Hand-over note from sales, for the design office

I have just visited a firm that builds end-of-line packing cells for food and building-material plants. It wants a palletizing robot arm to put into its cells, 200 a year. Its fitters bolt the robot down, connect it and teach it, so it must arrive complete and be easy to service.

What it must do:
- Carry 180 kg, tool included, out to 3.15 m from its turning axis. The load always stays level.
- Set cartons down with their tops anywhere from 0.5 to 2.2 m above the floor, between 1.5 and 2.8 m out.
- Serve stations all round it, with no dead sector.
- Make 500 cycles an hour with the full load, two shifts a day, and run 20,000 hours before the drives need an overhaul.
- Return to a taught point within ±1 mm.
- Come with a tool for closed cartons from 400 × 350 mm, up to 30 kg. The cell builder also fits its own tools, so the tool face is ISO 9409-1-125-6-M10.

Where it stands:
- On a concrete floor, within 1.7 × 1.7 m, in cardboard dust.
- 2,200 kg at most, because the fitters have a 2.5 t truck.
- Supply is 400 V three-phase, with 10 kW on average for the robot, and air at 6 bar.
- ISO 10218-1 applies. The turning axis needs a hard stop that holds at full load, reach and speed.

Price: the robot should cost us no more than 26,000 euros to make, without its control cabinet.

Our side: we machine, grind, weld, paint and assemble. Our suppliers include iron, steel and light-metal foundries, forges, sheet and tube shops, gear cutters, spring makers, plastics and rubber moulders, heat treaters, platers, and makers of drives, bearings and pneumatics.

The designer's answer:

All sizes are in mm unless a unit is given.

**1. Reaching the last layer**
- A level load needs three directions and a turn, so four driven axes are enough.
- The shoulder stands 300 ahead of the waist axis, and the flange 260 ahead of the wrist pivot. The arms are 1,280 and 1,350 long. At 160° between them they span 2,590, and 300 + 2,590 + 260 = 3,150.
- The wrist pivot rides 441 above the carton (247 to the flange, 194 of tool). With the base on the floor the shoulder is 815 up, and the highest, farthest carton lies 2,890 from it: out of reach. A 725 pedestal lifts the shoulder to 1,540 and cuts this to 2,500.
- A taller cast base would do the same, but needs a larger pattern and more iron. Tube and laser-cut plate serve the price aim.

**2. Keeping the elbow light**
- A motor and reducer at the elbow weigh 93 kg and add 93 × 9.81 × 1.28 = 1.17 kN m to the shoulder.
- I put both arm drives on the shoulder axis, facing each other. One swings the lower arm. The other turns a 490 crank, whose link tilts the forearm by its tail.
- The two drives are the same unit, which helps price and spares.

**3. Keeping the load level without a fifth motor**
- A powered wrist tilt needs another servo, reducer and drive, and hangs them at the far end.
- Two rods and a triangular plate at the elbow form parallelograms back to the turret. They hold the wrist level mechanically.
- Load and wrist tip with about 600 N m. The front rod's smallest lever is 159, so it pulls 3.8 kN; I design for 6 kN.

**4. Carrying the arm's own weight**
- Arm and load ask an estimated 8.4 kN m of the shoulder at its lowest. The reducer is rated at 4.9.
- A counterweight on a 0.5 m lever would need 6,000 / (9.81 × 0.5) = 1,220 kg, which breaks the mass limit. Much larger drives break the price aim.
- Three nested springs in a barrel between turret and elbow give 53 N/mm together. They pull 8.4 kN with the arm upright, and 8.4 + 53 × 0.302 = 24.4 kN at 95° forward. On a lever of 245 that is 6.0 kN m.
- They also give back energy on each lift, which helps the 10 kW limit.

**5. What each drive needs and gives**
- *Shoulder:* it holds an estimated 3.2 kN m at worst. The 48 N m servo gives 48 × 159 × 0.8 = 6.1 kN m, and the reducer limits this to 4.9. Peak is 11.2 kN m.
- *Crank:* the load alone asks 1.77 × 1.35 = 2.4 kN m; with the arm's weight an estimated 3.6. The drive is the same.
- *Waist:* ratio 37 × 96/24 = 148, so 35 N m gives 4.1 kN m, and 10.4 at peak. Against an estimated 3,600 kg m² that is 2.9 rad/s² up to 61°/s, half of what the motor allows, which takes 0.4 s.
- *Flange:* 11.5 × 57 × 0.8 = 524 N m. A 180 kg layer of 1.2 × 1 m has 37 kg m², so 14 rad/s².
- The reducers' own main bearings carry the driven joints. A thin ball bearing between crank and lower arm supports the arm's second side.
- Both shoulder drives at peak, the springs and the overhang put about 30 kN m on the pedestal. Even without the robot's weight, that is 30 / 1.28 / 2 = 12 kN on each end anchor. Anchors and waist bearings must be checked against this in their makers' data.

**6. A full circle that still ends at a hard stop**
- A fixed pin against a fixed dog costs a sector.
- Here a 40 pin under the turret pushes a sliding latch to the end of its travel, 47 off centre, and stops at 182° either way.
- A steel cup then folds: 140 kN × 0.054 m = 7.6 kJ. Buffer and friction bring this to an estimated 8.6 kJ, against 8.1 kJ in the arm at 122°/s, the motor's top speed.
- Over the 0.066 m that cup and buffer give, a drive that still pushes at its peak adds 10.4 × 0.066 / 0.32 = 2.1 kJ. That makes 10.2, which is too much. Cups that fold at 200 kN would take it, but load pin, latch, base and arm harder.
- So the drive holds the waist to 95°/s: 8.1 × (95/122)² + 2.1 = 7.0 kJ. Above 100°/s the controller opens the safety relay. If the waist still reaches 122, its 8.1 kJ come with no drive behind them.

**7. Pivots that stay tight in dust**
- The link, rod, elbow and wrist pivots have preloaded pairs of taper roller bearings. Plain bushes would wear into play.
- Seal lips point outward, so old grease leaves and dust stays out.
- The balancer's upper end has a spherical bearing, because its pull tilts the shaft.

**8. Holding cartons**
- 120 suction holes in foam span 308 × 372, inside the smallest carton.
- Each has a 0.8 restrictor, so open holes do not kill the vacuum. With a quarter uncovered, 90 × 314 mm² × 0.04 N/mm² = 1.1 kN. A 30 kg carton weighs 0.3 kN.
- Ejectors run on the cell's air, so no pump is needed.

**9. Lines through a turning waist**
- Nine lines rise through a 90 bore in the waist. They twist 180° over 0.62 m, or 290° a metre, in cable made for 360.
- The wrist's lines climb inside the lower arm and follow the forearm, partly inside it and partly on top, with slack at each joint.

**How it is made at 200 a year**
- *Base, turret, arms, crank, link, rods, triangular plate:* ductile iron, sand-cast, then milled and bored. Patterns pay at this number. Walls are drafted, and the hollow pieces have openings for their cores.
- *Wrist housing:* cast aluminium A356, because it hangs at full reach.
- *Pedestal:* S235 tube and laser-cut plate, welded. The top is faced, tapped and reamed after welding.
- *Shafts and pins:* 42CrMo4, turned, with ground seats.
- *Motor plates and vacuum chamber:* milled aluminium.
- *Bought:* servos with brakes and encoders, reducers, bearings, seals, connectors, ejectors, air tank.

**How it goes together**
1. Weld, machine and paint the pedestal, press in a round and a diamond pin, and anchor it.
2. Screw base, waist reducer and turret together from below, fit the cable tube, and lower the unit onto the pins. Bolt it down and fit the waist motor.
3. Lower arm and crank go between the turret's cheeks. Push the reducers in from outside, then add motor plates and motors.
4. Hoist in the forearm with its bearings, and push the elbow shaft through.
5. Fit drive link, wrist, triangular plate and rods.
6. Draw the balancer to length with two jack screws, and pin it on with the arm upright.
7. Lay in the lines, fit the tool, grease, and set the zeros with a two-pin gauge.

For service, the roller pivots have grease nipples, the encoder cells sit behind the connector plate, and the stop's cups unscrew.

**Check against the brief**
- 180 kg at 3.15 m: met; both arm drives hold it within 4.9 kN m. With this load they lift at up to 95°/s, not their top 113.
- Level load: met by the parallelograms.
- Working zone: met throughout, with 42° (inner edge, at shoulder height) to 143° (highest, farthest corner) between the arms; 35° to 160° is allowed.
- No dead sector: met, ±180°.
- 500 cycles an hour (7.2 s): to be tested; estimated 5.6 s at the waist's 122°/s. Held to 95, with half a turn each way, it is at most 5.6 + 2 × (180/95 − 180/122) = 6.4 s. With this tool and a 30 kg carton, half a turn each way at 2.8 m takes over 4.4 + 2 + 180/95 = 8.3 s: missed. I must ask the buyer how far apart the stations stand, or prove a grip for more than 2.5 m/s².
- 20,000 hours: to be tested. Estimate for the shoulder drives: 6,000 × (15/3.4) × (4.9/4.13)^(10/3) = 47,000 h. The waist turns faster and starts at 10.4 kN m, over twice its reducer's rating; its life must be worked out too, and may need softer ramps or a larger reducer.
- ±1 mm: to be tested.
- Cartons: size and 30 kg met, with sideways acceleration held to 2.5 m/s².
- Tool face: met, with six M10 on a 125 circle, an 80 recess and a 10 pin.
- Floor space: met, 1,364 × 1,520 of 1,700 × 1,700.
- Mass: not shown yet. The budget is 1,757 kg; a sum of the pieces comes nearer 2,000, less than a tenth under the 2,200. That sum must be made exact before release.
- 400 V and 6 bar: met. 10 kW average: to be tested.
- Dust: to be tested.
- ISO 10218-1: to be tested. The waist stop holds by its sum; the crank stays open, with the fence, the enabling switch and the 250 mm/s limit against it. The risk assessment must settle whether it needs a cover, and the safety functions' performance level.
- Waist stop: to be tested. It takes an estimated 8.6 kJ, against 4.9 + 2.1 = 7.0 at full load, full reach and 95°/s with the drive pushing at its peak. At 122°/s with the drive cut, its margin is only 0.5 kJ. Cups and buffers are renewed after a hit. S235 varies in strength, so sample cups must be folded in a press, and their wall changed if they take less.
- 26,000 euros: not costed; the suppliers must quote first. Equal shoulder drives, springs, rods in place of a fifth servo, and the tube pedestal serve it.

A trade-off I accept, and an open point:
- The air loop limits this tool to half a turn each way.
- The wrist casting may have small voids in its horn, so the first ones are X-rayed. If voids show, the foundry must feed the horn better.

**Crank and carton: what guards people**
- The crank and its pin are open and can trap a hand; the fence must cover this, but doesn't help a fitter who teaches inside it. So the pendant has a three-position enabling switch, which stops the arm when it is let go or gripped hard, and the controller holds the arm to 250 mm/s while it is taught.
- Without a store of air, a carton falls when the supply fails. So a 50 l tank with a non-return valve and a pressure switch stands ahead of the cabinet's air valve. At 5 bar the switch makes the arm set the carton down. From there to 4 bar the tank gives 50 l of free air, and the two ejectors take an estimated 5 l/s: 10 s. Held to 2.5 m/s² at 2.8 m, a 30 kg carton turns at 0.94 rad/s at most, so half a turn takes 3.14 / 0.94 + 0.94 / 0.89 = 4.4 s; lifting and lowering add an estimated 2 s.
- A torn tube still drops the carton, and so does a supply that stays off while the arm is stopped. The cell's fence must allow for both, and nobody may stand under a held carton. The cell builder has yet to agree to this.
- The pendant and the air tank stand with the cabinet, which isn't drawn.

design.py (build123d, millimetres) builds the pieces and their assembly, and ends with product, the parts list, where each made piece names the folder of its shop programs. Its other words: bodies: what moves as one, the first standing still; joins: how the copies of a body hold; joints: a tree, each at 0 in the pose drawn; stops: copies that meet at the end of a range; loops: pins that close a linkage; couples: gears, screws, belts and cables; followers: pushed along until they touch; springs: their two ends; cables: drawn only; order: each copy with the way it comes from, and how far; show: about six seconds of the product at work; stands: false if it is held, hung or bolted down; mounted: what a wall, door or bench holds; pushed: stays until it is moved on; yearly: how many are made in a year; spec: the ratings, loads, sizes and flows of such a product; drives: what moves each axis; tools: tool points with their payload; unit: two parts of one bought reducer or screw. Part 1 of 5:

FILE: design.py
"""Four-axis palletizing robot, 180 kg at 3.15 m, on its welded pedestal and with a foam vacuum gripper."""
import math
from collections import defaultdict, namedtuple

from build123d import *


# The arm reaches toward -x; its left side is -y. An outline is a belt round circles (x, z, radius), anticlockwise,
# with a negative radius in a hollow. CORNERS are the points of a polygon, each with the radius of its corner.
# Screws are set with medium thread locker, and the motors' flanges and the taper plugs with sealant; neither is drawn
LEFT, RIGHT = -1, 1
DRAFT = 1
POCKET_DRAFT = 5
LEAD_IN = 1  # chamfer at the mouth of a bored seat
EDGE_BREAK = 0.5  # chamfer on turned corners; the break of 0.4 on other cut edges that a hand meets is not drawn
SLIP = 0.04  # what a pin or spigot is under its bore
TIGHT = 0.015  # what a bearing seat is over its size, k6
SHIM = 0.5  # ground rings under each bearing cap; 0.1 to 1 are chosen at assembly, to set the preload
PITCH = {3: 0.5, 4: 0.7, 5: 0.8, 6: 1, 8: 1.25, 10: 1.5, 12: 1.75, 16: 2, 20: 2.5, 24: 3}
CLEAR = {3: 3.4, 4: 4.5, 5: 5.5, 6: 6.6, 8: 9, 10: 11, 12: 13.5, 16: 17.5, 20: 22}
SOCKET_HEAD = {3: (5.5, 2.5), 4: (7, 3), 5: (8.5, 4), 6: (10, 5), 8: (13, 6), 10: (16, 8), 12: (18, 10), 16: (24, 14), 20: (30, 17)}
TOOLING_HOLE = 8  # the large castings are screwed to the machine's table through these
# Each roller pivot has a flush grease nipple. Its seals point their lips outward: old grease lifts them at a fraction of a bar and leaves, and dust presses them shut.
NIPPLE_D = 6
CUTTER_R = 11  # inside corners of milled pockets
# Each axis is at its zero when a two-pin gauge enters a reamed hole on either side of the joint.
GAUGE_PIN, GAUGE_DEPTH, ZERO_BLOCK, ZERO_SCREWS = 6, 8, (30, 20, 10), [(-10, 0), (10, 0)]

# ---- Axes and links
PEDESTAL_H = 725
SHOULDER_X, SHOULDER_Z = -300, 815
LOWER_ARM, FOREARM, CRANK = 1280, 1350, 490
TAIL_RISE = 1  # degrees by which the forearm's tail stands above its axis
FLANGE_X, FLANGE_Z = -260, -247
REAR_LEVER, FRONT_LEVER = (470, 250), (-260, 250)  # short sides of the two levelling parallelograms
FOREARM_DROOP, GRIPPER_TURN = 16, 9
SHOULDER_RANGE = [-46, 95]  # forward from upright; the rear rod stays parallel to the lower arm
TAIL = (CRANK * math.cos(math.radians(TAIL_RISE)), CRANK * math.sin(math.radians(TAIL_RISE)))

# ---- Pedestal
TOP_SIDE, TOP_T = 1000, 22  # faced flat to 0.2, and drilled, after welding
LOCATOR_D, LOCATOR_H, LOCATOR_SHANK, LOCATOR_FLATS, LOCATOR_COLLAR = 20, 16, (16, 20), 10, 3  # a round and a flat-sided pin place the base
TUBE, TUBE_WALL, TUBE_R = 80, 5, 8
LEG_AT = 452
SOLE_L, SOLE_W, SOLE_T, SOLE_R, SOLE_AT = 1300, 390, 15, 30, 565
LEG_L, RAIL_L, FRAME_OUT = PEDESTAL_H - TOP_T - SOLE_T, 2 * LEG_AT - TUBE, LEG_AT + TUBE / 2
LOW_RAIL_Z, MID_RAIL_Z, TOP_RAIL_Z = 150, 490, PEDESTAL_H - TOP_T - TUBE / 2
BRACE_L = 176
GUSSET_T, GUSSET_TOE = 12, 8
CORNER_GUSSET, MID_GUSSET, FOOT_GUSSET = (255, 195), (150, 70), (165, 170)  # reach, height
CORNER_GUSSET_AT = 477
FOOT_W, FOOT_REACH, FOOT_H = 300, 190, 180
ANCHOR_M, ANCHOR_L, ANCHOR_HOLE, ANCHOR_Y = 16, 55, 18, 150
ANCHOR_X, SPARE_ANCHOR_X = (-600, -120, 600), (-360, 120, 360)

# ---- Base (z from its underside)
BASE_PARTING, BASE_SKIRT_Z, BASE_PAD_Z, BASE_BOLT_Z, BASE_TOP = 14, 32, 44, 47, 225
BASE_PAD_CORNERS = [(195, 195, 10), (368, 195, 10), (368, 345, 20), (320, 394, 20), (195, 394, 10)]
BASE_SKIRT_CORNERS = [(366, 340, 20), (336, 372, 20)]  # one quarter
BASE_SADDLE_CORNERS = [(172, BASE_SKIRT_Z, 30), (256, 62, 2)]  # y, z: the skirt sinks between the feet
BASE_BODY_CORNERS = [(268, 180, 400), (170, 390, 20)]
BASE_BOLTS = [(sx * x, sy * y) for x, y in ((335, 248), (235, 357)) for sx in (-1, 1) for sy in (-1, 1)]
BASE_DOWELS, DOWEL_RECESS = [(sx * 310, sy * 325) for sx in (-1, 1) for sy in (-1, 1)], (38, 5)
BASE_JACKS = [(sx * 270, sy * 285) for sx in (-1, 1) for sy in (-1, 1)]  # threads by which the base is jacked off its pins
BASE_TOOLING = [(sx * 100, sy * 300) for sx in (-1, 1) for sy in (-1, 1)]
BASE_WALL, BASE_RIB_Y = 15, 200
FORK_WINDOW, FORK_WINDOW_AT = (152, 88), (284, 160)  # fork-lift pockets
NECK_D, NECK_BORE, NECK_TOP, NECK_COVE = 478, 450, 264, 12
DECK_D, DECK_UNDER, DECK_SEAT, DECK_TOP = 350, 165, 195, 202  # neck, deck and seat are milled together: the reducer's case turns 3 over the deck
BOX_X, BOX_HALF, BOX_TOP = 455, 206, 240
NOTCH_X, NOTCH_W, NOTCH_Z, NOTCH_R = -244, 110, 172, 25
RATING_PLATE, RATING_T, RATING_Z, RATING_SCREWS = (55, 100), 1, 108, (45, 90)
WAIST_MARK, WAIST_MARK_AT, WAIST_MARK_TURN = (30, 44, 44), (-250, 0, 224), 11  # the lug for the waist's zero
DRAIN_AT, DRAIN_Z, DRAIN_RIB, GREASE_WAY = (-138, -27), 183, 28, 8  # the waist's grease outlet
EARTH_AT, EARTH_LUG_L, EARTH_BARREL = (432, 140), 19, 5.6
PANEL, PANEL_T, PANEL_Z, PANEL_OPENING = (180, 356), 5, 130, (130, 300)
GASKET_T, GASKET_GAP, SPONGE_T, SPONGE_GAP = 1, 0.85, 5, 3.4  # free and squeezed: rubber on machined faces, sponge on cast ones
PANEL_SCREWS = [(x, y) for x in (-78, 78) for y in (-165, 0, 165)]
# Heavy-duty connectors: size 24 B for power, whose six modules hold nine 70 A and twelve 16 A contacts, and size 16 B for the signals
HAN_AT, HAN_CUTOUTS, HAN_SCREWS, HAN_LEADS = [(0, -124), (0, -60)], [(108, 35), (82, 35)], [(130, 32), (103, 32)], (25, 14)
AIR_INLET_AT, BOARD_AT = (45, 50), (-20, 72)
BOARD, BOARD_T, BOARD_HOLES, BOARD_PLUG_AT, STANDOFF = (60, 80), 1.6, (50, 70), (0, 35), 12
CELLS_AT, CELL_PEGS, CELL_PEG_D = [(-10, 15), (10, 15)], [(6, -2.75), (-6, -49.25)], 2.6  # holders for AA cells

# ---- Waist stop: a pin under the turret drags a latch along a channel, until its buffer meets a crush cup at 182 degrees either way.
# 180 kg at full reach and WAIST_SPEED bring 4.9 kJ, and a drive that still pushes adds up to 2.1. The cup folds by 54 at 140 kN; with the buffer and the latch's friction that is 8.6 kJ, by 194 degrees.
# The pin then bears 370 MPa and the latch's dog 420
STOP_R, STOP_PIN_D, STOP_PIN_IN, STOP_PIN_OUT = 320, 40, 52, 28
STOP_LUG, STOP_LUG_H, STOP_VENT = [(-STOP_R, 0, 42), (-260, 0, 50)], 60, 24  # the pilot of the pin's hole goes through, and vents it
LATCH_X, LATCH_Z, LATCH_TRAVEL, LATCH_PLAY = 330, 214, 47, 0.2
LATCH, LATCH_DOG, LATCH_EDGE = (88, 96, 35), (62, 32, 78), 4  # across, along, high
WAIST_BUFFER_D, WAIST_BUFFER_H = 40, 16
CUP_D, CUP_BORE, CUP_L, CUP_FLOOR, CUP_UP = 42, 35, 86, 8, 29
CHANNEL_HALF, CHANNEL_END, CHANNEL_FLOOR = LATCH_DOG[1] / 2 + WAIST_BUFFER_H + LATCH_TRAVEL + CUP_L, 35, 18
GIB, GIB_T, GIB_AT, GIB_SCREWS = (50, 290), 15, 57, [(3, y) for y in range(-120, 121, 60)]
STOP_BLOCK_X, STOP_BLOCK_TOP, STOP_SWEEP_R = (228, 416), 286, STOP_R + STOP_PIN_D / 2 + 8

# ---- Waist drive (z from the reducer's seat)
WAIST_RATIO, GEAR_MODULE, GEAR_TEETH, PINION_TEETH, BACKLASH = 37, 3, 96, 24, 0.15
WAIST_SPEED = 95  # degrees a second, set in the drive for the waist stop's sake; the motor would allow 122
WAIST_CARRIER_D, WAIST_CARRIER_H, WAIST_H = 370, 102, 112
WAIST_CASE = [(440, 10, 87), (590, 87, 102), (460, 102, WAIST_H)]  # diameter, from, to
WAIST_INPUT = [(136, 50, 115), (170, 115, 130), (120, 130, 136)]
WAIST_CASE_SCREWS, WAIST_CARRIER_SCREWS, GEAR_SCREWS, KEEPER_SCREWS = (560, 24), (320, 16), (148, 6), (134, 4)  # circle, count
GEAR_W, PINION_W, PINION_L, PINION_COLLAR, PINION_RECESS = 26, 32, 158, (62, 40), (44, 82)  # diameter, up to
Ball = namedtuple("Ball", "bore od width ball count")
PINION_BEARING = Ball(55, 90, 18, 10.3, 13)  # 6011: of the 2.6 kN on the teeth at peak torque, 0.7 kN reach the motor's front bearing
CABLE_TUBE_D, CABLE_TUBE_BORE, CABLE_TUBE_L, CABLE_TUBE_FLANGE = 100, 90, 238, 14
MAIN_LEADS, WRIST_LEADS, AIR_TUBE = (15, 8), (10, 7), 12  # power with the brake's pair, encoder with the battery's pair
# Nine lines hang from a clamp on the turret, slide in a guide at the tube's foot, and twist over the 0.6 m to their clips in the base:
# 290 degrees a metre, in torsion cable for 360. A steel keeper squeezes each of the two rubbers into a counterbore.
LANE_R, CLAMP_T, CLAMP_BITE, CLAMP_SLIT, CLAMP_RING_H, GUIDE_BORE, GUIDE_T = 27, 12, 0.5, 0.8, 24, 74, 8
RUBBER_D, RUBBER_SQUEEZE, KEEPER_D, KEEPER_BORE, KEEPER_T = 108, 1.5, 150, 82, 5
LANES = {20: MAIN_LEADS[1], 60: MAIN_LEADS[0], 100: MAIN_LEADS[1], 140: WRIST_LEADS[0], 180: WRIST_LEADS[1], 220: AIR_TUBE, 260: MAIN_LEADS[1], 300: MAIN_LEADS[0], 340: MAIN_LEADS[0]}
# The clips keep twist and pull off the connectors' contacts. Behind them the lines lie slack, so that the plate comes away for a change of cells.
SLEEVE_D, BASE_CLIP_X = 32, 300
BASE_CLIPS = [("Conduit clip", SLEEVE_D, 50, (60, 340, 300)), ("Lead clip", sum(WRIST_LEADS), 95, (140, 180)),
              ("Lead clip", sum(WRIST_LEADS), 135, (100, 20, 260)), ("Tube clip", AIR_TUBE, 170, (220,))]  # size, y, lanes

# ---- Turret (z from the base's underside)
TURRET_Z = DECK_SEAT + WAIST_CASE[1][2]
TURRET_DISC = [(0, TURRET_Z), (298, TURRET_Z), (298, 320), (290, 327), (250, 338), (240, 350), (236, 402), (0, 402)]  # radius, z
TURRET_HALF, TURRET_WALL, TURRET_EDGE = 250, 22, 22
TURRET_CORNERS = [(-325, 385, 30), (-230, 290, 30), (-40, 290, 30), (-40, 760, 60), (-170, 900, 40), (-440, 800, 40), (-446, 690, 60)]
TURRET_HAUNCH = [(274, 327), (264, 337), (264, 349), (270, 355), (420, 398), (600, 1000)]  # radius, z: the neck and cone by which the walls stand on the disc
TURRET_ROOM_CORNERS, TURRET_ROOM_EDGE = [(-308, 402, 36), (300, 402, 36), (300, 1200, 36), (-600, 1200, 36), (-600, 600, 36), (-387, 600, 6)], 30
WALL_RIB_CORNERS, WALL_RIB_X, WALL_RIB_T = [(140, 390, 2), (236, 390, 2), (236, 800, 2), (182, 800, 2), (182, 600, 200)], (-270, -128), 16  # y, z
FRONT_RIB_CORNERS, FRONT_RIB_Y = [(-368, 510, 2), (-358, 510, 4), (-372, 680, 4), (-436, 706, 2), (-438, 676, 10)], (178, 232)  # carries the front wall up into each cheek
BACK_RIB_CORNERS, BACK_RIB_X = [(-236, 390, 2), (-70, 390, 2), (-140, 460, 120), (-226, 750, 2), (-236, 750, 2)], (-70, -46)  # behind the left wall
LEDGE_CORNERS = [(-436, 568, 6), (-392, 552, 4), (-372, 572, 6), (-380, 632, 5), (-394, 632, 5)]
LEDGE_HALF, LEDGE_R = 184, 30
# The lower arm's wedge meets both front buffers at 96.2 degrees, and has squeezed them by half, 0.5 kJ, at 99.5.
BUFFER_PAD, BUFFER_AT, BUFFER_LEAN, BUFFER_PITCH, BUFFER_D, BUFFER_H = (130, 64), (-422, 22, 604), 35, 52, 48, 28
REAR_BUFFER_AT, REAR_BUFFER_LEAN, REAR_BRACKET = (136, 135, 238), 49, (64, 130, 60)  # from the shoulder axis, with the lower arm leant back onto it
TURRET_WINDOW, TURRET_WINDOW_Z = (270, 84), 505
CABLE_SLOT, CABLE_SLOT_AT = (42, 100), (-202, 503)
CHEEK_R, CHEEK_IN, CHEEK_OUT, CHEEK_FACE = 186, 175, 259, 262
POST_CORNERS = [(-90, 312, 8), (125, 312, 8), (125, 860, 150), (215, 1010, 60), (215, 1110, 44), (130, 1110, 44), (90, 975, 60), (-260, 975, 20), (-260, 800, 20)]
POST_WINDOW_CORNERS = [(32, 550, 10), (32, 775, 20), (-96, 775, 16)]
POST_RIB = [((114, 186, 620), (18, 100, 468)), ((43, 186, 362), (160, 100, 80))]
ANCHOR_RISE, LUG_R = 255, 48  # the balancer's pin above the shoulder axis
WAIST_MOTOR_AT, WAIST_MOTOR_Z = (108, -144), 485
WAIST_PLUG_TURNS = (90, 180)  # the power plug points down and the encoder's outward, both away from the crank
MOTOR_POST = [(0, 320), (90, 320), (88, 404), (82, 410), (62, 412), (60, 466), (0, 466)]
MOTOR_SHELF, MOTOR_SHELF_T = 184, 22
GEAR_ROOM_TOP, PINION_ROOM_D, PINION_BOSS_D, PINION_BOSS_Z, PINION_BOSS_L = 372, 94, 116, 359, 30
GEAR_ROOM = [(222, TURRET_Z), (219, 368), (205, 382), (84, 382), (76, GEAR_ROOM_TOP)]
TURRET_TOOLING = [(-296, 470), (-90, 470), (-330, 570), (-80, 690)]
WAIST_PORTS = [(-120, way * 70) for way in (LEFT, RIGHT)]  # grease inlet and vent
TURRET_FLOOR_TOOLING = [(x, way * y) for x, y in ((-300, 52), (-296, 76), (-290, 100), (-282, 122), (-254, 168)) for way in (LEFT, RIGHT)]  # tooling holes in the floor

# ---- Shoulder drives (z from the reducer's seat, toward the motor)
SHOULDER_RATIO, SHOULDER_SEAT_Y = 159, 225
SHOULDER_RATING = 4900  # the reducer's rated torque in N m, at 15 rpm of its output
SHOULDER_CASE = [(284, -72, 0), (325, 0, 25)]
OUTPUT_D, OUTPUT_Z, CARRIER_TOP = 245, -90, 20
OUTPUT_Y = SHOULDER_SEAT_Y + OUTPUT_Z
CASE_SCREWS, ARM_SCREWS, CRANK_SCREWS = (304, 16), (150, 12), (215, 16)
MOTOR_PLATE_D, MOTOR_PLATE_T, MOTOR_PLATE_WEB, MOTOR_PLATE_RIM, MOTOR_PLATE_GROOVE = 340, 33, 16, 22, (240, 330)
PLATE_PORTS = [(0, 106), (0, -106)]
HUB_RIM_Y, HUB_CUP_D, HUB_CUP_Y = 171, 296, 150
# 61840-2RS, pressed and clamped on the crank; its outer ring slides into the arm's H7 seat, and floats there
CRANK_BEARING, RETAINER_T, RETAINER_SCREWS = Ball(200, 250, 24, 12.5, 24), 5, (190, 6)
OUTLET_ACCESS = 24  # grease goes in at the motor plate, and out by a plug in the middle of the output

# ---- Servos
Servo = namedtuple("Servo", "side flange corner pcd screw pilot shaft shaft_l length cap_d cap_l key tip plug rotor stack")  # stack: the share of the length ahead of the brake
MAIN_SERVO = Servo(180, 18, 232, 200, 12, 114.3, 35, 79, 342, 116, 42, (10, 8, 50), 10, 30, 90, 0.72)
# Lower arm and crank have the 7.5 kW motor of the same frame. Its 42 shaft (DIN 6885 key, M16 centre thread) is ordered short, for the reducer's input gear
SHOULDER_SERVO = MAIN_SERVO._replace(shaft=42, key=(12, 8, 50), tip=16, rotor=100, stack=0.8)
WRIST_SERVO = Servo(130, 12, 166, 145, 8, 110, 22, 55, 165, 96, 42, (6, 6, 32), 6, 24, 65, 0.72)
# The faces of the waist's and the wrist's motor close their grease rooms, so these two are ordered with the lip seal on the shaft's collar
SHAFT_COLLAR, SOCKET_L, SIGNAL_PLUG = 5, 14, 20
InputGear = namedtuple("InputGear", "hub head head_l screw_l")
SHOULDER_GEAR, WRIST_GEAR = InputGear(60, 45, 34, 55), InputGear(34, 26, 18, 30)

# ---- Pivots: two taper roller bearings and a lip seal in an eye, on a flanged pin
Taper = namedtuple("Taper", "code bore od t cup roller count grams abutment")  # abutment: the least bore behind the cup that clears the cage
B30, B40 = Taper(32006, 30, 55, 17, 13, 5.9, 19, 170, 48), Taper(32008, 40, 68, 19, 14.5, 6.6, 22, 270, 60)
B50, B70 = Taper(32010, 50, 80, 20, 15.5, 7, 24, 370, 72), Taper(32914, 70, 100, 20, 16, 6.8, 32, 490, 93)
Pivot = namedtuple("Pivot", "name bearing seal width cap_d cap_pcd cap_m washer flange_d flange_pcd flange_m boss")
SMALL = Pivot("Small", B30, (35, 47, 7), 50, 88, 72, 5, 36, 70, 54, 6, 90)
LARGE = Pivot("Large", B40, (48, 62, 8), 56, 106, 88, 6, 46, 90, 70, 8, 112)
CAP_T, CAP_SPIGOT, CAP_SKIN, CAP_SCREWS, WASHER_T, PIN_FLANGE_T, PIN_SCREWS = 10, 4, 4, 6, 8, 10, 4
EYE_GAP, BOSS_L, LONG_BOSS_L, END_PLAY = 3, 48, 96, 0.5
FRONT_ROD_Y, REAR_ROD_Y, BALANCER_Y = 130, 178, -330
OUTER_Y = REAR_ROD_Y + SMALL.width / 2 + EYE_GAP + BOSS_L  # outer face of the post and of the triangular plate
Trunnion = namedtuple("Trunnion", "bearing seal hub ear face cap_d cap_t cap_pcd cap_m screws spigot")
ELBOW = Trunnion(B70, (80, 100, 10), 107, 112, 165, 182, 14, 156, 8, 12, 56)
WRIST = Trunnion(B50, (60, 80, 8), 98, 102, 150, 112, 12, 96, 6, 8, 6)
WRIST_LANDS, LAND_L = (52, 54), 40  # the wrist shaft is tight in the forearm on two lands only, and is drawn in by its end thread until its collar seats
WRIST_SLEEVE_L = WRIST.face - WRIST.spigot - B50.t - WRIST.hub
# The elbow shaft stands still in the two caps, and ties the fork's ears. The forearm turns on it, on two bearings back to back.
# The balancer's spacer is the nut that clamps caps, cones and the tube between them. That tube is ground to give the preload, and the shims only match
# the stack to the fork. The bearings' thrust, 15 kN at most, stays in the shaft and stretches it by 0.01.
ELBOW_CUP_Y, ELBOW_SPACER_D, ELBOW_SLEEVE_L, ELBOW_SHIM_D, ELBOW_SLIDE = 73, 78, 16, 90, 0.02  # the cones and the left cap slide on the shaft, g6
ELBOW_COLLAR_D, ELBOW_RECESS, ELBOW_THREAD, ELBOW_PITCH, ELBOW_THREAD_L = 80, 6, 64, 2, 30
SPACER_D, SPACER_FLANGE, SPACER_LOCK_Z, SPACER_NECK_D = 100, (124, 10), 62, B70.bore - 1.5
# The balancer tilts the shaft's end by 9 minutes of arc, so its ear rides on a spherical plain bearing.
Spherical = namedtuple("Spherical", "bore od width ring ball")
EAR_BEARING = Spherical(40, 68, 40, 25, 60)

# ---- Lower arm (from the shoulder axis)
WALL = 10
ARM_SIDE = [(-80, 260, 25), (80, 260, 25), (705, 850, -600), (-185, 1080, 300), (0, LOWER_ARM, 105), (75, 1072, 200), (-305, 938, -200)]
ARM_FRONT_CORNERS = [(120, 350, 250), (120, 830, 400), (160, 1030, 300), (160, 1450, 15)]  # y, z; one half
ARM_ROOT_CORNERS = [(-74, 200, 15), (172, 200, 15)]  # both flanks lean over into the foot
ARM_EDGE, FORK_Z, FORK_FLOOR, FORK_PORT = 18, 1108, 16, (150, 110)
TAIL_RELIEF_CORNERS = [(4, 1150, 2), (48, 1035, 100), (70, 780, 50), (150, 720, 2), (150, 1150, 2)]  # a recess for the forearm's tail at full reach
# The tail's ears meet two buffers on the recess's floor with 160.7 degrees between the arms. A bar under the floor carries them to the side walls
TAIL_BUFFER_Z, TAIL_BUFFER_Y, TAIL_BAR_T = 830, 66, 24
TAIL_BAR_CORNERS = [(-30, -TAIL_BAR_T, 20), (30, -TAIL_BAR_T, 20), (56, -1, 1), (-80, -1, 1)]  # along the floor and under it
ARM_FOOT, ARM_FOOT_Y = [(0, 0, 112), (92, 262, 18), (-92, 262, 18)], (-92, 166)
ARM_HUB, ARM_HUB_Y = [(0, 0, 174), (70, 185, 25), (-70, 185, 25)], 124
ARM_RING_R, ARM_RING_Y, ARM_GAP_Y, ARM_GAP_Z = 143, -96, (-60, 106), 86
ARM_FOOT_ROOM_CORNERS = [(-56, 40, 10), (100, 40, 10), (100, 150, 20), (146, 190, 20), (146, 255, 10), (98, 255, 10), (98, 360, 10), (-76, 360, 10), (-76, 170, 20), (-56, 150, 20)]
ARM_FOOT_ROOM_X, ARM_SCREW_Y, ARM_SCREW_PAD = 88, 103, 184
WEDGE_CORNERS, WEDGE_Y = [(-104, 272, 2), (-198, 184, 8), (-104, 98, 2)], (-22, 88)
WEDGE_ROOM_CORNERS, WEDGE_WALL = [(-70, 260, 4), (-160, 184, 12), (-70, 108, 4)], 22  # cored from inside the foot
PLUG_HOLE, PLUG_D, PLUG_Z = 94, 106, (472, 677, 882)
PAD, PAD_T, PAD_X, PAD_Z, PAD_SCREW_Y = (62, 184), 12, -127, 1064, 62
ARM_TOOLING = [(sx * 55, z) for sx in (-1, 1) for z in (430, 770)]
HUB_RIB_CORNERS, HUB_RIB_Z, HUB_RIB_T = [(-172, 128, 1), (-104, 102, 2), (-104, 128, 1)], -22, 14
ARM_MARK_AT, CHEEK_MARK_AT, CRANK_MARK_TURN = (-177, 156), (-189, 189), 20  # x, y of the zero blocks; the crank's holes lie behind the balancer's lug
SLEEVE_CLIP_Z = PLUG_Z[:2]  # the wrist's lines climb the arm in a conduit, clipped opposite the core holes

# ---- Crank (along x)
CRANK_HUB_R, CRANK_FACE_Y, CRANK_BORE, CRANK_SHOULDER_D = 168, -101, 178, 214
CRANK_FLANK, CRANK_EDGE, CRANK_FILLET, CRANK_BOSS_L = [(0, 0, CRANK_HUB_R), (213, -56, 62), (238, -8, 48)], 10, 14, 60
CRANK_ROWS = [(110, -150, -114, -112, -72), (170, -158, -80, -124, -46), (230, -148, -42, -112, -16), (300, -76, 22, -96, 18), (360, 6, 72, -82, 32),
              (400, 31, 85, -70, 40), (440, 35, 88, -58, 45), (465, 35, 88, -52, 47), (CRANK, 35, 88, -48, 48)]  # x, y from, to, z from, to
CRANK_POCKET, CRANK_POCKET_DEPTH = [(156, -97, 12), (213, -62, 32), (234, -8, 22), (180, 36, 12), (0, 0, -170)], 38
CRANK_HOLLOW = [((202, -150, -67), 26), ((308, -14, -38), 11)]  # cored on into the web's root: centre and radius at each end
CRANK_TOOLING = [(-135, 0), (0, 135), (412, -20)]

# ---- Forearm (from the elbow axis)
FOREARM_SIDE = [(-FOREARM, -12, 66), (-205, -74, -90), (0, 0, 100), (215, -108, -90), (*TAIL, 74), (195, 130, 122), (-150, -48, 300)]
FOREARM_ROOM = [(-1230, 3, 70), *FOREARM_SIDE[1:4], (275, 72, 90), *FOREARM_SIDE[5:]]
FOREARM_HALF, FOREARM_EDGE, ELBOW_BOSS_D, NOSE_BOSS_D = 92, 16, 156, 92
ELBOW_TUBE_D, ELBOW_TUBE_BORE, ELBOW_HOUSING = 100, 84, [(50, 50), (63, 62), (65, FOREARM_HALF)]  # radius, y: the cross tube swells round each bearing
UNDERSIDE, CROWN, BACK = 0, 5, 6  # straight sides of the outline
TAIL_SLOT_CORNERS, TAIL_SLOT_HALF, TAIL_FACE = [(300, -150, 5), (650, -150, 5), (650, 250, 5), (400, 250, 5), (400, 10, 40)], 46, 98
HUB_WINDOW_CORNERS, HUB_WINDOW_HALF = [(-122, -20, 5), (-135, -130, 5), (150, -130, 5), (122, -20, 5)], 42
WINDOW_BEADS, BEAD_R = [(-122, -22), (127, -42)], 9  # round the window's ends, where the conduit may touch
FOREARM_PLUGS = [(UNDERSIDE, -420), (UNDERSIDE, -760), (BACK, -630)]
GLAND_X, CONDUIT_ELBOW_X, AIR_OUT_X, WRIST_LEADS_X, CLIP_X, LEAD_CLIP_X = 50, -760, -25, -1180, (-900, -1120), -1270
GLAND_M, GLAND_BORE, CONDUIT_D, LEAD_HOLE, AIR_HOLE = 50, 24, 28, 50, 24  # the plugs pass these holes; fittings, conduit and grommet close round the leads
FOREARM_TOOLING = [(-30, 85), (120, 60), (-1262, -20)]

# ---- Drive link and levelling rods: ribbed I-sections with bent ends
Bar = namedtuple("Bar", "length offset height width eye neck knee bend ribs first_rib pivot")
FRONT_ROD = Bar(FOREARM, 56, 74, 40, 50, 34, 150, 110, 4, 195, SMALL)
REAR_ROD = Bar(LOWER_ARM, 60, 74, 40, 50, 34, 260, 300, 3, 320, SMALL)  # bowed to clear the arm's hub and the cheek up to 101.5 degrees, past the buffers' stroke
DRIVE_LINK = Bar(LOWER_ARM, 95, 106, 50, 68, 60, 175, 90, 4, 195, LARGE)
BAR_WEB, BAR_FLANGE, BAR_RIB, POCKET_R = 10, 9, 12, 6
BAR_TOOLING = 35  # inside the first rib
ROD_FLAT_TURN, ROD_FLAT_Y = 11, REAR_ROD_Y + REAR_ROD.width / 2 + 6  # a flat on the right cheek lets the rear rod come as near as the hub does

# ---- Triangular plate (from the elbow axis)
TRIANGLE = [(0, 0, 62), (*REAR_LEVER, 42), (90, 1150, -900), (*FRONT_LEVER, 42)]
TRIANGLE_POCKET_CORNERS = [(5, 45, 60), (335, 228, 10), (90, 212, 600), (-180, 228, 12)]
TRIANGLE_T, TRIANGLE_WEB, TRIANGLE_HUB_D = 40, 12, 136
# The spacer is turned 0.8 long, and ground to the gap that is measured between the cones (18.00 to 18.64) less 0.03; it takes the end screw's force.
TRIANGLE_HUB_L, HUB_SPACER_L, SPACER_STOCK, HUB_SEAL = 72, 18, 0.8, (52, 68, 8)
TRIANGLE_TOOLING = [(-95, 185), (190, 185)]

# ---- Wrist (from the wrist pivot)
WRIST_R, WRIST_WALL, WRIST_FLOOR, WRIST_BOSS_D = 128, 13, -118, 116
WRIST_SIDE = [(-410, -135, 10), (-88, -125, 20), (0, 0, 55), (-220, 208, -160), (-400, 150, 10)]
WRIST_WINDOW, WRIST_WINDOW_AT = (168, 84), (-172, -36)
WRIST_NOTCH_CORNERS = [(-100, -62, 45), (92, -62, 20), (92, 200, 5), (-100, 200, 5)]  # y, z
HORN_SIDE = [(-268, 22, 10), (-20, 22, 10), (-10, 44, 12), (*FRONT_LEVER, 43), (-300, 225, 24), (-300, 95, 24)]
HORN_FRONT_CORNERS = [(116, 0, 1), (122, 0, 1), (184, 180, 60), (184, 320, 2), (160, 320, 2), (160, 176, 20), (116, 46, 60)]
HORN_WINDOW_CORNERS = [(-262, 72, 16), (-112, 72, 10), (-262, 196, 14)]
HORN_RIB_CORNERS, HORN_RIB_X = [(118, -40, 1), (120, 40, 2), (172, 192, 2), (150, 192, 8), (98, 90, 40)], (-298, -286)  # y, z: a flange along the horn's front edge
WRIST_RATIO, WRIST_SEAT_Z, WRIST_MOTOR_Z, WRIST_SEAT_D = 57, -160, -109, 204
WRIST_CASE, WRIST_CASE_SCREWS = [(160, -24, -15), (200, -15, 0), (160, 0, 25)], (182, 16)
WRIST_CARRIER, FLANGE_SCREWS = (140, -31, 22), (58, 6)
WRIST_MARK, WRIST_MARK_AT, FLANGE_FLAT = (34, 32, 62), (-392, 0, -159), 1.5  # the rib for the zero block, and the flat for its partner
REAR_POCKET_CORNERS, FRONT_POCKET, FRONT_POCKET_AT, WRIST_POCKET_Z = [(-150, 8, 6), (-92, 8, 8), (-92, 113, 8), (-232, 113, 3), (-168, 74, 80)], (48, 13), (114, 114), -131  # at: radius, degrees
FLOOR_CLIP_X = -104  # takes the pull of the leads' loop off the motor's plugs
WRIST_TOOLING = [(-146, -92), (-88, -90)]
WRIST_FLOOR_TOOLING = [(x, way * y) for x, y in ((-130, 90), (-337, 77)) for way in (LEFT, RIGHT)]  # tooling holes in the floor
WRIST_PORT_Z, FLANGE_PORT_Z, FLANGE_PORT_TURN, FLANGE_WAY_R = -128, 46, 30, 52  # grease goes in over the reducer and out by the tool flange
TOOL_PCD, TOOL_SCREWS, TOOL_DOWEL, TOOL_HUB, TOOL_RECESS, TOOL_DISC = 125, 6, 10, (160, 35), (80, 20), (200, 60)  # ISO 9409-1-125-6-M10

# ---- Balancer (z from its lower pin)
BALANCER_L = LOWER_ARM - ANCHOR_RISE
BALANCER_SWING = [round(math.degrees(math.atan2(math.sin(a), math.cos(a) - ANCHOR_RISE / LOWER_ARM)), 2) for a in map(math.radians, SHOULDER_RANGE)]
BARREL_D, BARREL_BORE, BARREL_THREAD, BARREL_PITCH, BARREL_SPIGOT, RELIEF = 220, 200, 216, 3, 55, 8
HEAD_Z, HEAD_L, HEAD_FLOOR, HEAD_D, HEAD_FLATS, HEAD_CONE = (90, 890), 85, 26, 252, 230, 24
ROD_D, ROD_EYE_R, ROD_EYE_TOP, ROD_STUD, BUSH, WIPER = 40, 48, 80, 30, (40, 44, 20), (40, 50, 5)
EAR_R, EAR_SCREWS = 60, [(sx * 42, sy * 14) for sx in (-1, 1) for sy in (-1, 1)]
PISTON_Z, PISTON_STEPS, PISTON_VENTS = 782, [(77, 0, 37), (113, 37, 49), (154, 49, 61), (BARREL_BORE - 1, 61, 79)], (48, 6)
PISTON_CUP, BAND_GROOVE = [(24, 0, 30), (60, 30, 69), (110, 69, 79)], (BARREL_BORE - 3, 65, 75)
GUIDE_TUBE_D, GUIDE_TUBE_WALL, GUIDE_TUBE_L, GUIDE_TUBE_UP, SEAT_T = 112, 3, 365, 3, 8  # the tube stands up in its seat ring, and is welded from below
JACK_HOLES = (160, 2)  # plugged; the barrel is greased through them, and two long M12 screws in them push the piston down, to pin the balancer on
HEAD_LOCK_Z, EYE_LOCK_Z, LOCK_L = 55, 64, 12  # set screws lock the heads on the barrel and the rod in its eye
Spring = namedtuple("Spring", "wire outer coils free hand seat fitted")
SPRING_SEAT = HEAD_Z[0] + HEAD_FLOOR
# The three springs pull with 8.4 kN with the arm upright, and with 24.5 kN at the end of the stroke.
# The inner spring runs in the guide tube, the middle one on it, and the outer one in the barrel.
SPRINGS = {name: Spring(*coil, seat, PISTON_Z + top - seat) for (name, *coil, seat), (_, _, top) in zip((
    ("Inner spring", 12, 103, 25.5, 815, "right", SPRING_SEAT), ("Middle spring", 17, 149, 17, 810, "left", SPRING_SEAT + SEAT_T),
    ("Outer spring", 20, 196, 14.5, 960, "right", SPRING_SEAT + SEAT_T)), PISTON_STEPS)}

# ---- Gripper (z from the flange's face)
BRACKET_T, BRACKET_R, BRACKET_W, BRACKET_H, BRACKET_TOP, BRACKET_WING, WING_H, WING_SLOPE = 5, 8, 180, 137, 220, 350, 66, 24
RAIL, RAIL_SIDE_SCREWS, RAIL_TOP_SCREWS, WING_HOLES_UP = (20, 32), (-155, -115, 115, 155), (-135, 0, 135), 32
LID_Z, LID_T, GRIPPER, GRIPPER_R = -138, 15, (380, 450), 8
CHAMBER_T, CHAMBER_DEPTH, CHAMBER_POCKET, CHAMBER_POCKET_Y, CHAMBER_POCKET_R = 15, 9, (340, 196), 107, 12  # two vacuum zones
LID_SCREWS = [(x, y) for x in (-180, 180) for y in (-215, -108, 0, 108, 215)] + [(x, y) for x in (-40, 120) for y in (-215, 0, 215)]
# Each cell sucks through a restrictor. With a quarter of them uncovered the ejectors keep about 0.4 bar: 1.1 kN, for cartons to 35 kg.
# This tool's data in the controller hold it to 2.5 m/s2 sideways at that weight, a quarter of what the foam's friction bears.
FOAM_T, FOAM_HOLE, SUCTION_HOLE, SUCTION_PITCH, SUCTION_GRID = 25, 20, 0.8, 32, (10, 12)
SUCTION = [(at.position.X, at.position.Y) for at in GridLocations(SUCTION_PITCH, SUCTION_PITCH, *SUCTION_GRID)]
EJECTOR, EJECTOR_AT, EJECTOR_SCREWS, EJECTOR_PORT = (136, 32, 40), [(25, -192), (25, 192)], [(-45, -10), (55, 10)], 14
EJECTOR_SIDE_SCREWS = (120, 28)
VALVE, VALVE_AT, VALVE_SCREWS, PORT_Z = (44, 34, 40), (-148, -185), [(-14, -12), (14, -12)], 26
G14, G14_PITCH, HOSE = 13.16, 1.337, 10  # G1/4 ports


# ---- Frames and machined features. A frame's z points out of the face; holes and seats go in against it.
Holes = namedtuple("Holes", "frames d depth tap tap_depth pitch sink ream", defaults=(0, 0, 0, 0, False))
Seat = namedtuple("Seat", "frame face steps")  # a faced boss with bores: (diameter, depth), ...
Turned = namedtuple("Turned", "outside inside holes", defaults=((), ()))  # (diameter, from, to), ...
UP, DOWN = (Align.CENTER, Align.CENTER, Align.MIN), (Align.CENTER, Align.CENTER, Align.MAX)
FLIP = Rot(180, 0, 0)


def lift(z):
    return Pos(0, 0, z)


def side(at, y, way):
    return Location(Plane((at[0], y, at[1]), x_dir=(1, 0, 0), z_dir=(0, way, 0)))


def ring(frame, pcd, count, phase=0):
    return [frame * Rot(0, 0, phase + 360 * k / count) * Pos(pcd / 2, 0) for k in range(count)]


def spots(frame, points):
    return [frame * Pos(*p) for p in points]


def four(size):
    return [(sx * size[0] / 2, sy * size[1] / 2) for sx in (-1, 1) for sy in (-1, 1)]


def tapped(frames, m, depth, pitch=None, run_out=3):
    pitch = pitch or PITCH[m]
    return Holes(frames, round(m - pitch + 0.01, 1), depth + run_out * pitch, m, depth, pitch)

def clear(frames, m, thickness, sunk=False):
    return Holes(frames, CLEAR[m], thickness + 1, sink=round(2.24 * m, 2) * sunk)


def reamed(frames, d, depth):
    return Holes(frames, d, depth, ream=True)


def grease_port(frames, depth):
    return tapped(frames, 10, 12, 1)._replace(depth=depth)


def zero_holes(frame):
    return tapped(spots(frame, ZERO_SCREWS), 4, 8)


def clip_reach(d):
    """From a clip's screw to the middle of what it holds."""
    return d / 2 + 8


def tooling(points, half):
    return [Holes([side(p, way * half, way) for p in points], TOOLING_HOLE, min(half + 2, 45)) for way in (LEFT, RIGHT)]


def eye_seat(p, frame, face):
    return Seat(frame, face, [(p.bearing.od, CAP_SPIGOT + 2 * p.bearing.t), (p.seal[1], p.width + 0.5)])


def cap_holes(p, frame):
    return tapped(ring(frame, p.cap_pcd, CAP_SCREWS), p.cap_m, 13)


def pin_holes(p, frame, length):
    return [Holes([frame], p.seal[0], length + 1, sink=p.seal[0] + 2 * LEAD_IN, ream=True), tapped(ring(frame, p.flange_pcd, PIN_SCREWS, 45), p.flange_m, 18)]


def trunnion_holes(t, at):
    """Both ears are bored in line, and each takes a cap."""
    left, right = (side(at, way * t.face, way) for way in (LEFT, RIGHT))
    mouth = t.bearing.od + 2 * LEAD_IN
    return [Holes([left], t.bearing.od, 2 * t.face + 1, sink=mouth, ream=True), Holes([right], t.bearing.od - 1, 2, sink=mouth),
            *(tapped(ring(f, t.cap_pcd, t.screws), t.cap_m, 19) for f in (left, right))]


def land_holes(near):
    """The stepped bore of the wrist shaft, from the face at which it comes in."""
    small, large = WRIST_LANDS
    return [Holes([near], small, 2 * WRIST.hub + 1, ream=True), Holes([near], large, 2 * WRIST.hub - LAND_L - 1, sink=large + 2 * LEAD_IN, ream=True)]


def rounded(corners):
    """The circles that round a polygon's corners."""
    circles = []
    for k, (x, z, r) in enumerate(corners):
        here = Vector(x, z)
        back, ahead = ((Vector(*corners[j % len(corners)][:2]) - here).normalized() for j in (k - 1, k + 1))
        centre = here + (back + ahead) * (r / abs(ahead.cross(back).Z))
        circles.append((centre.X, centre.Y, math.copysign(r, ahead.cross(back).Z)))
    return circles


def normal(circles, k):
    """Direction in which the straight side after circle k faces."""
    (x0, z0, r0), (x1, z1, r1) = circles[k], circles[(k + 1) % len(circles)]
    return math.atan2(z1 - z0, x1 - x0) - math.acos((r0 - r1) / math.hypot(x1 - x0, z1 - z0))


def on_forearm(k, x):
    """A frame on the parting line of one of the forearm's straight sides."""
    a, (cx, cz, r) = normal(FOREARM_SIDE, k), FOREARM_SIDE[k]
    return Pos(x, 0, cz + (r - (x - cx) * math.cos(a)) / math.sin(a)) * Rot(0, 90 - math.degrees(a), 0)


def on_recess(z):
    """A frame on the floor of the lower arm's recess."""
    (x0, z0, _), (x1, z1, _) = TAIL_RELIEF_CORNERS[1:3]
    slope = (x1 - x0) / (z0 - z1)
    return Pos(x0 + slope * (z0 - z), 0, z) * Rot(0, 90 - math.degrees(math.atan(slope)), 0)


def both_sides(half):
    return half + [(-a, b, r) for a, b, r in reversed(half)]


def all_round(quarter):
    return both_sides([(a, -b, r) for a, b, r in reversed(quarter)] + quarter)


ORIGIN, SHOULDER, ELBOW_AT = (0, 0), (SHOULDER_X, SHOULDER_Z), (0, LOWER_ARM)
POST_AT, LUG_AT = (SHOULDER_X + REAR_LEVER[0], SHOULDER_Z + REAR_LEVER[1]), (SHOULDER_X, SHOULDER_Z + ANCHOR_RISE)

# Seats that are ground after milling: H7 for the h7 pilots of reducers, motors and motor plates, and for the crank bearing.
GROUND_SEATS = (WAIST_CARRIER_D, WAIST_CASE[2][0], SHOULDER_CASE[0][0], OUTPUT_D, MOTOR_PLATE_D, WRIST_CASE[2][0], MAIN_SERVO.pilot, WRIST_SERVO.pilot, CRANK_BEARING.od)

LOCATOR_FRAMES = [Pos(x, y) * Rot(0, 0, math.degrees(math.atan2(y, x))) for x, y in (BASE_DOWELS[0], BASE_DOWELS[-1])]
TOP_PLATE_HOLES = [tapped(spots(lift(TOP_T), BASE_BOLTS), 20, TOP_T + 6),
                   Holes([f * lift(TOP_T) for f in LOCATOR_FRAMES], LOCATOR_SHANK[0], TOP_T + 2, sink=LOCATOR_SHANK[0] + LEAD_IN, ream=True)]

PANEL_FRAME = Pos(BOX_X, 0, BASE_PARTING) * Rot(0, 90 - DRAFT, 0) * Pos(BASE_PARTING - PANEL_Z, 0)
RATING_FRAME = Pos(-BASE_BODY_CORNERS[0][0], 0, BASE_PARTING) * Rot(0, DRAFT - 90, 0) * Pos(RATING_Z - BASE_PARTING, 0)
EARTH_FRAME = Pos(*EARTH_AT, BOX_TOP)
DRAIN_FRAME = Pos(NOTCH_X, DRAIN_AT[1], DRAIN_Z) * Rot(0, -90, 0)
WAIST_MARK_FRAME = Rot(0, 0, WAIST_MARK_TURN) * Pos(WAIST_MARK_AT)
LATCH_FRAME = Pos(LATCH_X, 0, LATCH_Z)
GIB_FRAMES = [LATCH_FRAME * Rot(0, 0, turn) * Pos(GIB_AT, 0, LATCH[2] + LATCH_PLAY) for turn in (0, 180)]
GIB_HOLES = [clear(spots(lift(GIB_T), GIB_SCREWS), 12, GIB_T, sunk=True)]
DOG_FRAMES = [side((0, CUP_UP), way * LATCH_DOG[1] / 2, way) for way in (LEFT, RIGHT)]
LATCH_HOLES = [tapped(DOG_FRAMES[:1], 8, LATCH_DOG[1] + 3)]
CUP_SCREW_FRAMES = [LATCH_FRAME * side((0, CUP_UP), way * (CHANNEL_HALF + CHANNEL_END), way) for way in (LEFT, RIGHT)]
BASE_CLIP_FRAMES = [Pos(BASE_CLIP_X, y - clip_reach(d), LATCH_Z - CHANNEL_FLOOR) * FLIP * Rot(0, 0, 90) for _, d, y, _ in BASE_CLIPS]
NECK_SEAT = Seat(lift(NECK_TOP), 0, [(NECK_BORE, NECK_TOP - DECK_TOP)])
DOWEL_SEATS = [Seat(f, 0, [DOWEL_RECESS]) for f in spots(lift(BASE_PAD_Z), BASE_DOWELS)]
BASE_SEATS = [Seat(lift(DECK_TOP), 0, [(WAIST_CARRIER_D, DECK_TOP - DECK_SEAT), (CABLE_TUBE_D, DECK_TOP - DECK_UNDER + 1)]),
              Seat(lift(DECK_UNDER) * FLIP, DECK_D, []), *(Seat(f, 42, []) for f in spots(lift(BASE_BOLT_Z), BASE_BOLTS))]
BASE_CLAMPS = [Holes(spots(lift(BASE_TOP), BASE_TOOLING), TOOLING_HOLE, BASE_WALL + 2)]
BASE_HOLES = [clear(spots(lift(BASE_BOLT_Z), BASE_BOLTS), 20, BASE_BOLT_Z), Holes(spots(FLIP, BASE_DOWELS), LOCATOR_D, BASE_PAD_Z, sink=LOCATOR_D + 4 * LEAD_IN, ream=True),
              tapped(spots(lift(BASE_PAD_Z), BASE_JACKS), 16, BASE_PAD_Z + 4), tapped(spots(RATING_FRAME, four(RATING_SCREWS)), 3, 7),
              tapped([f for gib in GIB_FRAMES for f in spots(gib, GIB_SCREWS)], 12, 28), clear(CUP_SCREW_FRAMES, 8, CHANNEL_END),
              clear(ring(lift(DECK_SEAT), *WAIST_CARRIER_SCREWS), 16, DECK_SEAT - DECK_UNDER), tapped(ring(lift(DECK_UNDER) * FLIP, *KEEPER_SCREWS), 6, 13),
              tapped(spots(PANEL_FRAME, PANEL_SCREWS), 6, BASE_WALL + 4), tapped([EARTH_FRAME], 8, 14), tapped(BASE_CLIP_FRAMES, 5, 12, run_out=2),
              grease_port([DRAIN_FRAME], DRAIN_AT[0] - NOTCH_X + 5), Holes([Pos(*DRAIN_AT, DECK_SEAT)], GREASE_WAY, DECK_SEAT - DRAIN_Z),
              reamed([WAIST_MARK_FRAME * Pos(-WAIST_MARK[0] / 2, 0, WAIST_MARK[2] - 14) * Rot(0, -90, 0)], GAUGE_PIN, GAUGE_DEPTH)]

CHEEKS = {way: side(SHOULDER, way * SHOULDER_SEAT_Y, way) for way in (LEFT, RIGHT)}
POST_FRAME = side(POST_AT, OUTER_Y, RIGHT)
LUG_FRAME = side(LUG_AT, BALANCER_Y + SMALL.width / 2 + EYE_GAP + LONG_BOSS_L, RIGHT)
WAIST_MOTOR_FRAME = Pos(*WAIST_MOTOR_AT, WAIST_MOTOR_Z)
BUFFER_FRAME = Pos(BUFFER_AT) * Rot(0, BUFFER_LEAN - 90, 0)
BUFFER_FRAMES = spots(BUFFER_FRAME, [(0, -BUFFER_PITCH / 2), (0, BUFFER_PITCH / 2)])
REAR_BUFFER_FRAME = Pos(SHOULDER_X, 0, SHOULDER_Z) * Rot(0, REAR_BUFFER_LEAN, 0) * Pos(REAR_BUFFER_AT) * Rot(0, -90, 0)
TURRET_FLOOR = lift(TURRET_ROOM_CORNERS[0][1])
CLAMP_PAD = Seat(TURRET_FLOOR * lift(3), KEEPER_D + 4, [])
WAIST_PORT_FRAMES = spots(TURRET_FLOOR, WAIST_PORTS)
TUBE_SEAL = (CABLE_TUBE_D, 120, 12)
STOP_FRAME = Pos(-STOP_R, 0, TURRET_Z) * FLIP
CHEEK_MARK_FRAME = Pos(SHOULDER_X, 0, SHOULDER_Z) * Pos(*CHEEK_MARK_AT) * Rot(0, -90, 0)
PINION_SEAT = Holes([Pos(*WAIST_MOTOR_AT, PINION_BOSS_Z + PINION_BOSS_L)], PINION_BEARING.od, PINION_BOSS_L + 1, sink=PINION_BEARING.od + 2 * LEAD_IN, ream=True)
TURRET_SEATS = [*(Seat(side(SHOULDER, way * CHEEK_FACE, way), MOTOR_PLATE_D + 12, [(MOTOR_PLATE_D, CHEEK_FACE - SHOULDER_SEAT_Y), (SHOULDER_CASE[0][0], CHEEK_FACE - CHEEK_IN + 1)]) for way in (LEFT, RIGHT)),
                Seat(POST_FRAME, SMALL.boss - 8, []), Seat(LUG_FRAME, SMALL.boss - 8, []),
                Seat(lift(TURRET_Z) * FLIP, 2 * TURRET_DISC[1][0], [(WAIST_CASE[2][0], 12)]),
                Seat(lift(GEAR_ROOM_TOP) * FLIP, 0, [(TUBE_SEAL[1], TUBE_SEAL[2] + 1)]),
                Seat(WAIST_MOTOR_FRAME, 0, [(MAIN_SERVO.pilot, 5)])]
LUG_END = Seat(LUG_FRAME * lift(-LONG_BOSS_L) * FLIP, SMALL.boss - 8, [])
TURRET_CLAMPS = tooling(TURRET_TOOLING, TURRET_HALF + 1) + [tapped(WAIST_PORT_FRAMES, 10, 24, 1), Holes(spots(TURRET_FLOOR * lift(24), TURRET_FLOOR_TOOLING), TOOLING_HOLE, 92)]
TURRET_HOLES = [*(tapped(ring(f, *CASE_SCREWS), 12, 28) for f in CHEEKS.values()), *pin_holes(SMALL, POST_FRAME, BOSS_L), *pin_holes(SMALL, LUG_FRAME, LONG_BOSS_L),
                tapped(ring(lift(TURRET_Z) * FLIP, *WAIST_CASE_SCREWS), 12, 18), tapped(ring(WAIST_MOTOR_FRAME, MAIN_SERVO.pcd, 4, 45), 12, MOTOR_SHELF_T + 4),
                tapped([*BUFFER_FRAMES, REAR_BUFFER_FRAME], 10, 20), tapped(ring(CLAMP_PAD.frame, *KEEPER_SCREWS), 6, 13), PINION_SEAT,
                Holes([STOP_FRAME], STOP_VENT, STOP_LUG_H + 0.5), Holes([STOP_FRAME], STOP_PIN_D, STOP_PIN_IN, sink=STOP_PIN_D + LEAD_IN, ream=True), zero_holes(CHEEK_MARK_FRAME),
                reamed([Rot(0, 0, WAIST_MARK_TURN) * Pos(-TURRET_DISC[1][0], 0, TURRET_Z + 12) * Rot(0, -90, 0),
                        Pos(SHOULDER_X, -CHEEK_MARK_AT[1], SHOULDER_Z) * Rot(0, CRANK_MARK_TURN, 0) * lift(CHEEK_R)], GAUGE_PIN, GAUGE_DEPTH)]

MOTOR_PLATE_SEAT = Seat(lift(MOTOR_PLATE_T), 0, [(SHOULDER_SERVO.pilot, 5), (80, 20), (SHOULDER_GEAR.hub + 6, MOTOR_PLATE_T + 0.5)])
MOTOR_PLATE_HOLES = [clear(ring(lift(MOTOR_PLATE_WEB), *CASE_SCREWS), 12, MOTOR_PLATE_WEB), tapped(ring(lift(MOTOR_PLATE_T), SHOULDER_SERVO.pcd, 4, 45), 12, 22),
                     tapped(spots(lift(MOTOR_PLATE_T), PLATE_PORTS), 10, MOTOR_PLATE_T + 2, 1)]
INPUT_SEAL = (SHOULDER_GEAR.hub, MOTOR_PLATE_SEAT.steps[1][0], 8)  # the same size as the wrist pivot's

ARM_PLUG_FRAMES = [Pos(ARM_SIDE[0][0] - ARM_SIDE[0][2], 0, z) * Rot(0, -90, 0) for z in PLUG_Z]
PAD_FRAME = Pos(PAD_X, 0, PAD_Z) * Rot(0, -90, 0)
PAD_SCREWS = [(0, -PAD_SCREW_Y), (0, PAD_SCREW_Y)]
PAD_HOLES = [clear(spots(lift(PAD_T), PAD_SCREWS), 8, PAD_T, sunk=True)]
TAIL_BAR_FRAME = on_recess(TAIL_BUFFER_Z)
TAIL_BUFFER_FRAMES = spots(TAIL_BAR_FRAME, [(0, -TAIL_BUFFER_Y), (0, TAIL_BUFFER_Y)])
ARM_MARK_FRAME = Pos(*ARM_MARK_AT) * Rot(0, -90, 0)
SLEEVE_CLIP_FRAMES = [Pos(ARM_SIDE[1][0] + ARM_SIDE[1][2] - WALL, 0, z) * Rot(0, 0, DRAFT) * Pos(0, clip_reach(SLEEVE_D)) * Rot(0, -90, 90) for z in SLEEVE_CLIP_Z]
ARM_SEATS = [Seat(side(ORIGIN, HUB_CUP_Y, RIGHT), 0, [(OUTPUT_D, HUB_CUP_Y - OUTPUT_Y)]), Seat(side(ORIGIN, ARM_SCREW_Y, LEFT), ARM_SCREW_PAD, []),
             Seat(side(ORIGIN, ARM_RING_Y, LEFT), 2 * ARM_RING_R - 2, [(CRANK_BEARING.od, CRANK_BEARING.width + 1), (CRANK_BEARING.od - 14, ARM_GAP_Y[0] - ARM_RING_Y + 6)]),
             *(Seat(side(ELBOW_AT, way * ELBOW.face, way), ELBOW.cap_d + 4, []) for way in (LEFT, RIGHT))]
ARM_CLAMPS = tooling(ARM_TOOLING, ARM_FRONT_CORNERS[0][0])
ARM_HOLES = [clear(ring(side(ORIGIN, OUTPUT_Y, RIGHT), *ARM_SCREWS), 16, OUTPUT_Y - ARM_SCREW_Y), *trunnion_holes(ELBOW, ELBOW_AT), tapped(spots(PAD_FRAME, PAD_SCREWS), 8, 18),
             Holes([side(ORIGIN, OUTPUT_Y, RIGHT)], OUTLET_ACCESS, OUTPUT_Y - ARM_SCREW_Y + 1), zero_holes(ARM_MARK_FRAME), tapped(TAIL_BUFFER_FRAMES, 10, TAIL_BAR_T + 3),
             tapped([f * lift(-WALL) * FLIP for f in SLEEVE_CLIP_FRAMES], 5, WALL + 3)]

CRANK_PIN_FRAME = side((CRANK, 0), LARGE.width / 2 + EYE_GAP + CRANK_BOSS_L, RIGHT)
CRANK_SPIGOT_D, CRANK_SPIGOT_Y = CRANK_BEARING.bore + TIGHT, ARM_RING_Y + CRANK_BEARING.width - END_PLAY
CRANK_SEATS = [Seat(side(ORIGIN, -HUB_CUP_Y, LEFT), 0, [(OUTPUT_D, HUB_CUP_Y - OUTPUT_Y)]), Seat(CRANK_PIN_FRAME, LARGE.boss, [])]
CRANK_CLAMPS = [Holes([side(p, y, RIGHT) for p, y in zip(CRANK_TOOLING, (CRANK_FACE_Y, CRANK_FACE_Y, CRANK_ROWS[-1][2]))], TOOLING_HOLE, 58)]
CRANK_HOLES = [tapped(ring(side(ORIGIN, -OUTPUT_Y, LEFT), *CRANK_SCREWS), 12, 23), *pin_holes(LARGE, CRANK_PIN_FRAME, CRANK_BOSS_L),
               tapped(ring(side(ORIGIN, CRANK_SPIGOT_Y, RIGHT), *RETAINER_SCREWS), 4, 9),
               reamed([Pos(0, -ARM_MARK_AT[1]) * Rot(0, CRANK_MARK_TURN + TAIL_RISE, 0) * lift(CRANK_HUB_R)], GAUGE_PIN, GAUGE_DEPTH)]

NOSE_AT = (-FOREARM, 0)
TAIL_FRAME = side(TAIL, TAIL_FACE, RIGHT)
ELBOW_NIPPLE = Rot(0, 58, 0) * Pos(0, 30, -ELBOW_TUBE_D / 2) * FLIP  # reached through the hub's window; it feeds both bearings from between them
WRIST_LOCKS = [Pos(-FOREARM, y, FOREARM_SIDE[0][1] - FOREARM_SIDE[0][2]) * FLIP for y in (-45, 45)]
CLIP_FRAMES, LEAD_CLIP_FRAME = [on_forearm(BACK, x) * Rot(0, 0, 90) for x in CLIP_X], on_forearm(BACK, LEAD_CLIP_X) * Rot(0, 0, -90)
ELBOW_BORES = [(B70.od, ELBOW.hub - ELBOW_CUP_Y), (B70.abutment, ELBOW.hub - ELBOW_CUP_Y + 5)]
FOREARM_SEATS = [Seat(side(at, way * y, way), d, steps) for way in (LEFT, RIGHT)
                 for at, y, d, steps in ((ORIGIN, ELBOW.hub, ELBOW_BOSS_D, ELBOW_BORES), (NOSE_AT, WRIST.hub, NOSE_BOSS_D, []), (TAIL, TAIL_FACE, LARGE.flange_d + 8, []))]
FOREARM_CLAMPS = tooling(FOREARM_TOOLING, FOREARM_HALF)
FOREARM_HOLES = [*land_holes(FOREARM_SEATS[1].frame), reamed([ELBOW_NIPPLE], NIPPLE_D, (ELBOW_TUBE_D - ELBOW_TUBE_BORE) / 2 + 2),
                 *pin_holes(LARGE, TAIL_FRAME, 2 * TAIL_FACE), tapped(WRIST_LOCKS, 12, 58), tapped([*CLIP_FRAMES, LEAD_CLIP_FRAME], 5, WALL + 3),
                 tapped([on_forearm(CROWN, GLAND_X), on_forearm(BACK, CONDUIT_ELBOW_X)], GLAND_M, WALL + 4, 1.5),
                 Holes([on_forearm(CROWN, AIR_OUT_X)], AIR_HOLE, WALL + 2), Holes([on_forearm(BACK, WRIST_LEADS_X)], LEAD_HOLE, WALL + 3)]

TRIANGLE_Y = OUTER_Y - LARGE.width / 2
TRIANGLE_HUB, TRIANGLE_REAR, TRIANGLE_FRONT = (side(at, OUTER_Y, RIGHT) for at in (ORIGIN, REAR_LEVER, FRONT_LEVER))
HUB_CUPS = (CAP_SPIGOT + B40.t, CAP_SPIGOT + B40.t + HUB_SPACER_L)  # depth of each side of the shoulder between the cups
TRIANGLE_SEATS = [Seat(TRIANGLE_HUB, TRIANGLE_HUB_D - 1, [(B40.od, HUB_CUPS[0]), (B40.abutment, HUB_CUPS[1] + 0.5)]), Seat(TRIANGLE_REAR, SMALL.boss - 1, []), Seat(TRIANGLE_FRONT, SMALL.boss - 1, []),
                  Seat(TRIANGLE_HUB * lift(-TRIANGLE_HUB_L) * FLIP, TRIANGLE_HUB_D - 1.5, [(B40.od, TRIANGLE_HUB_L - HUB_CUPS[1])])]
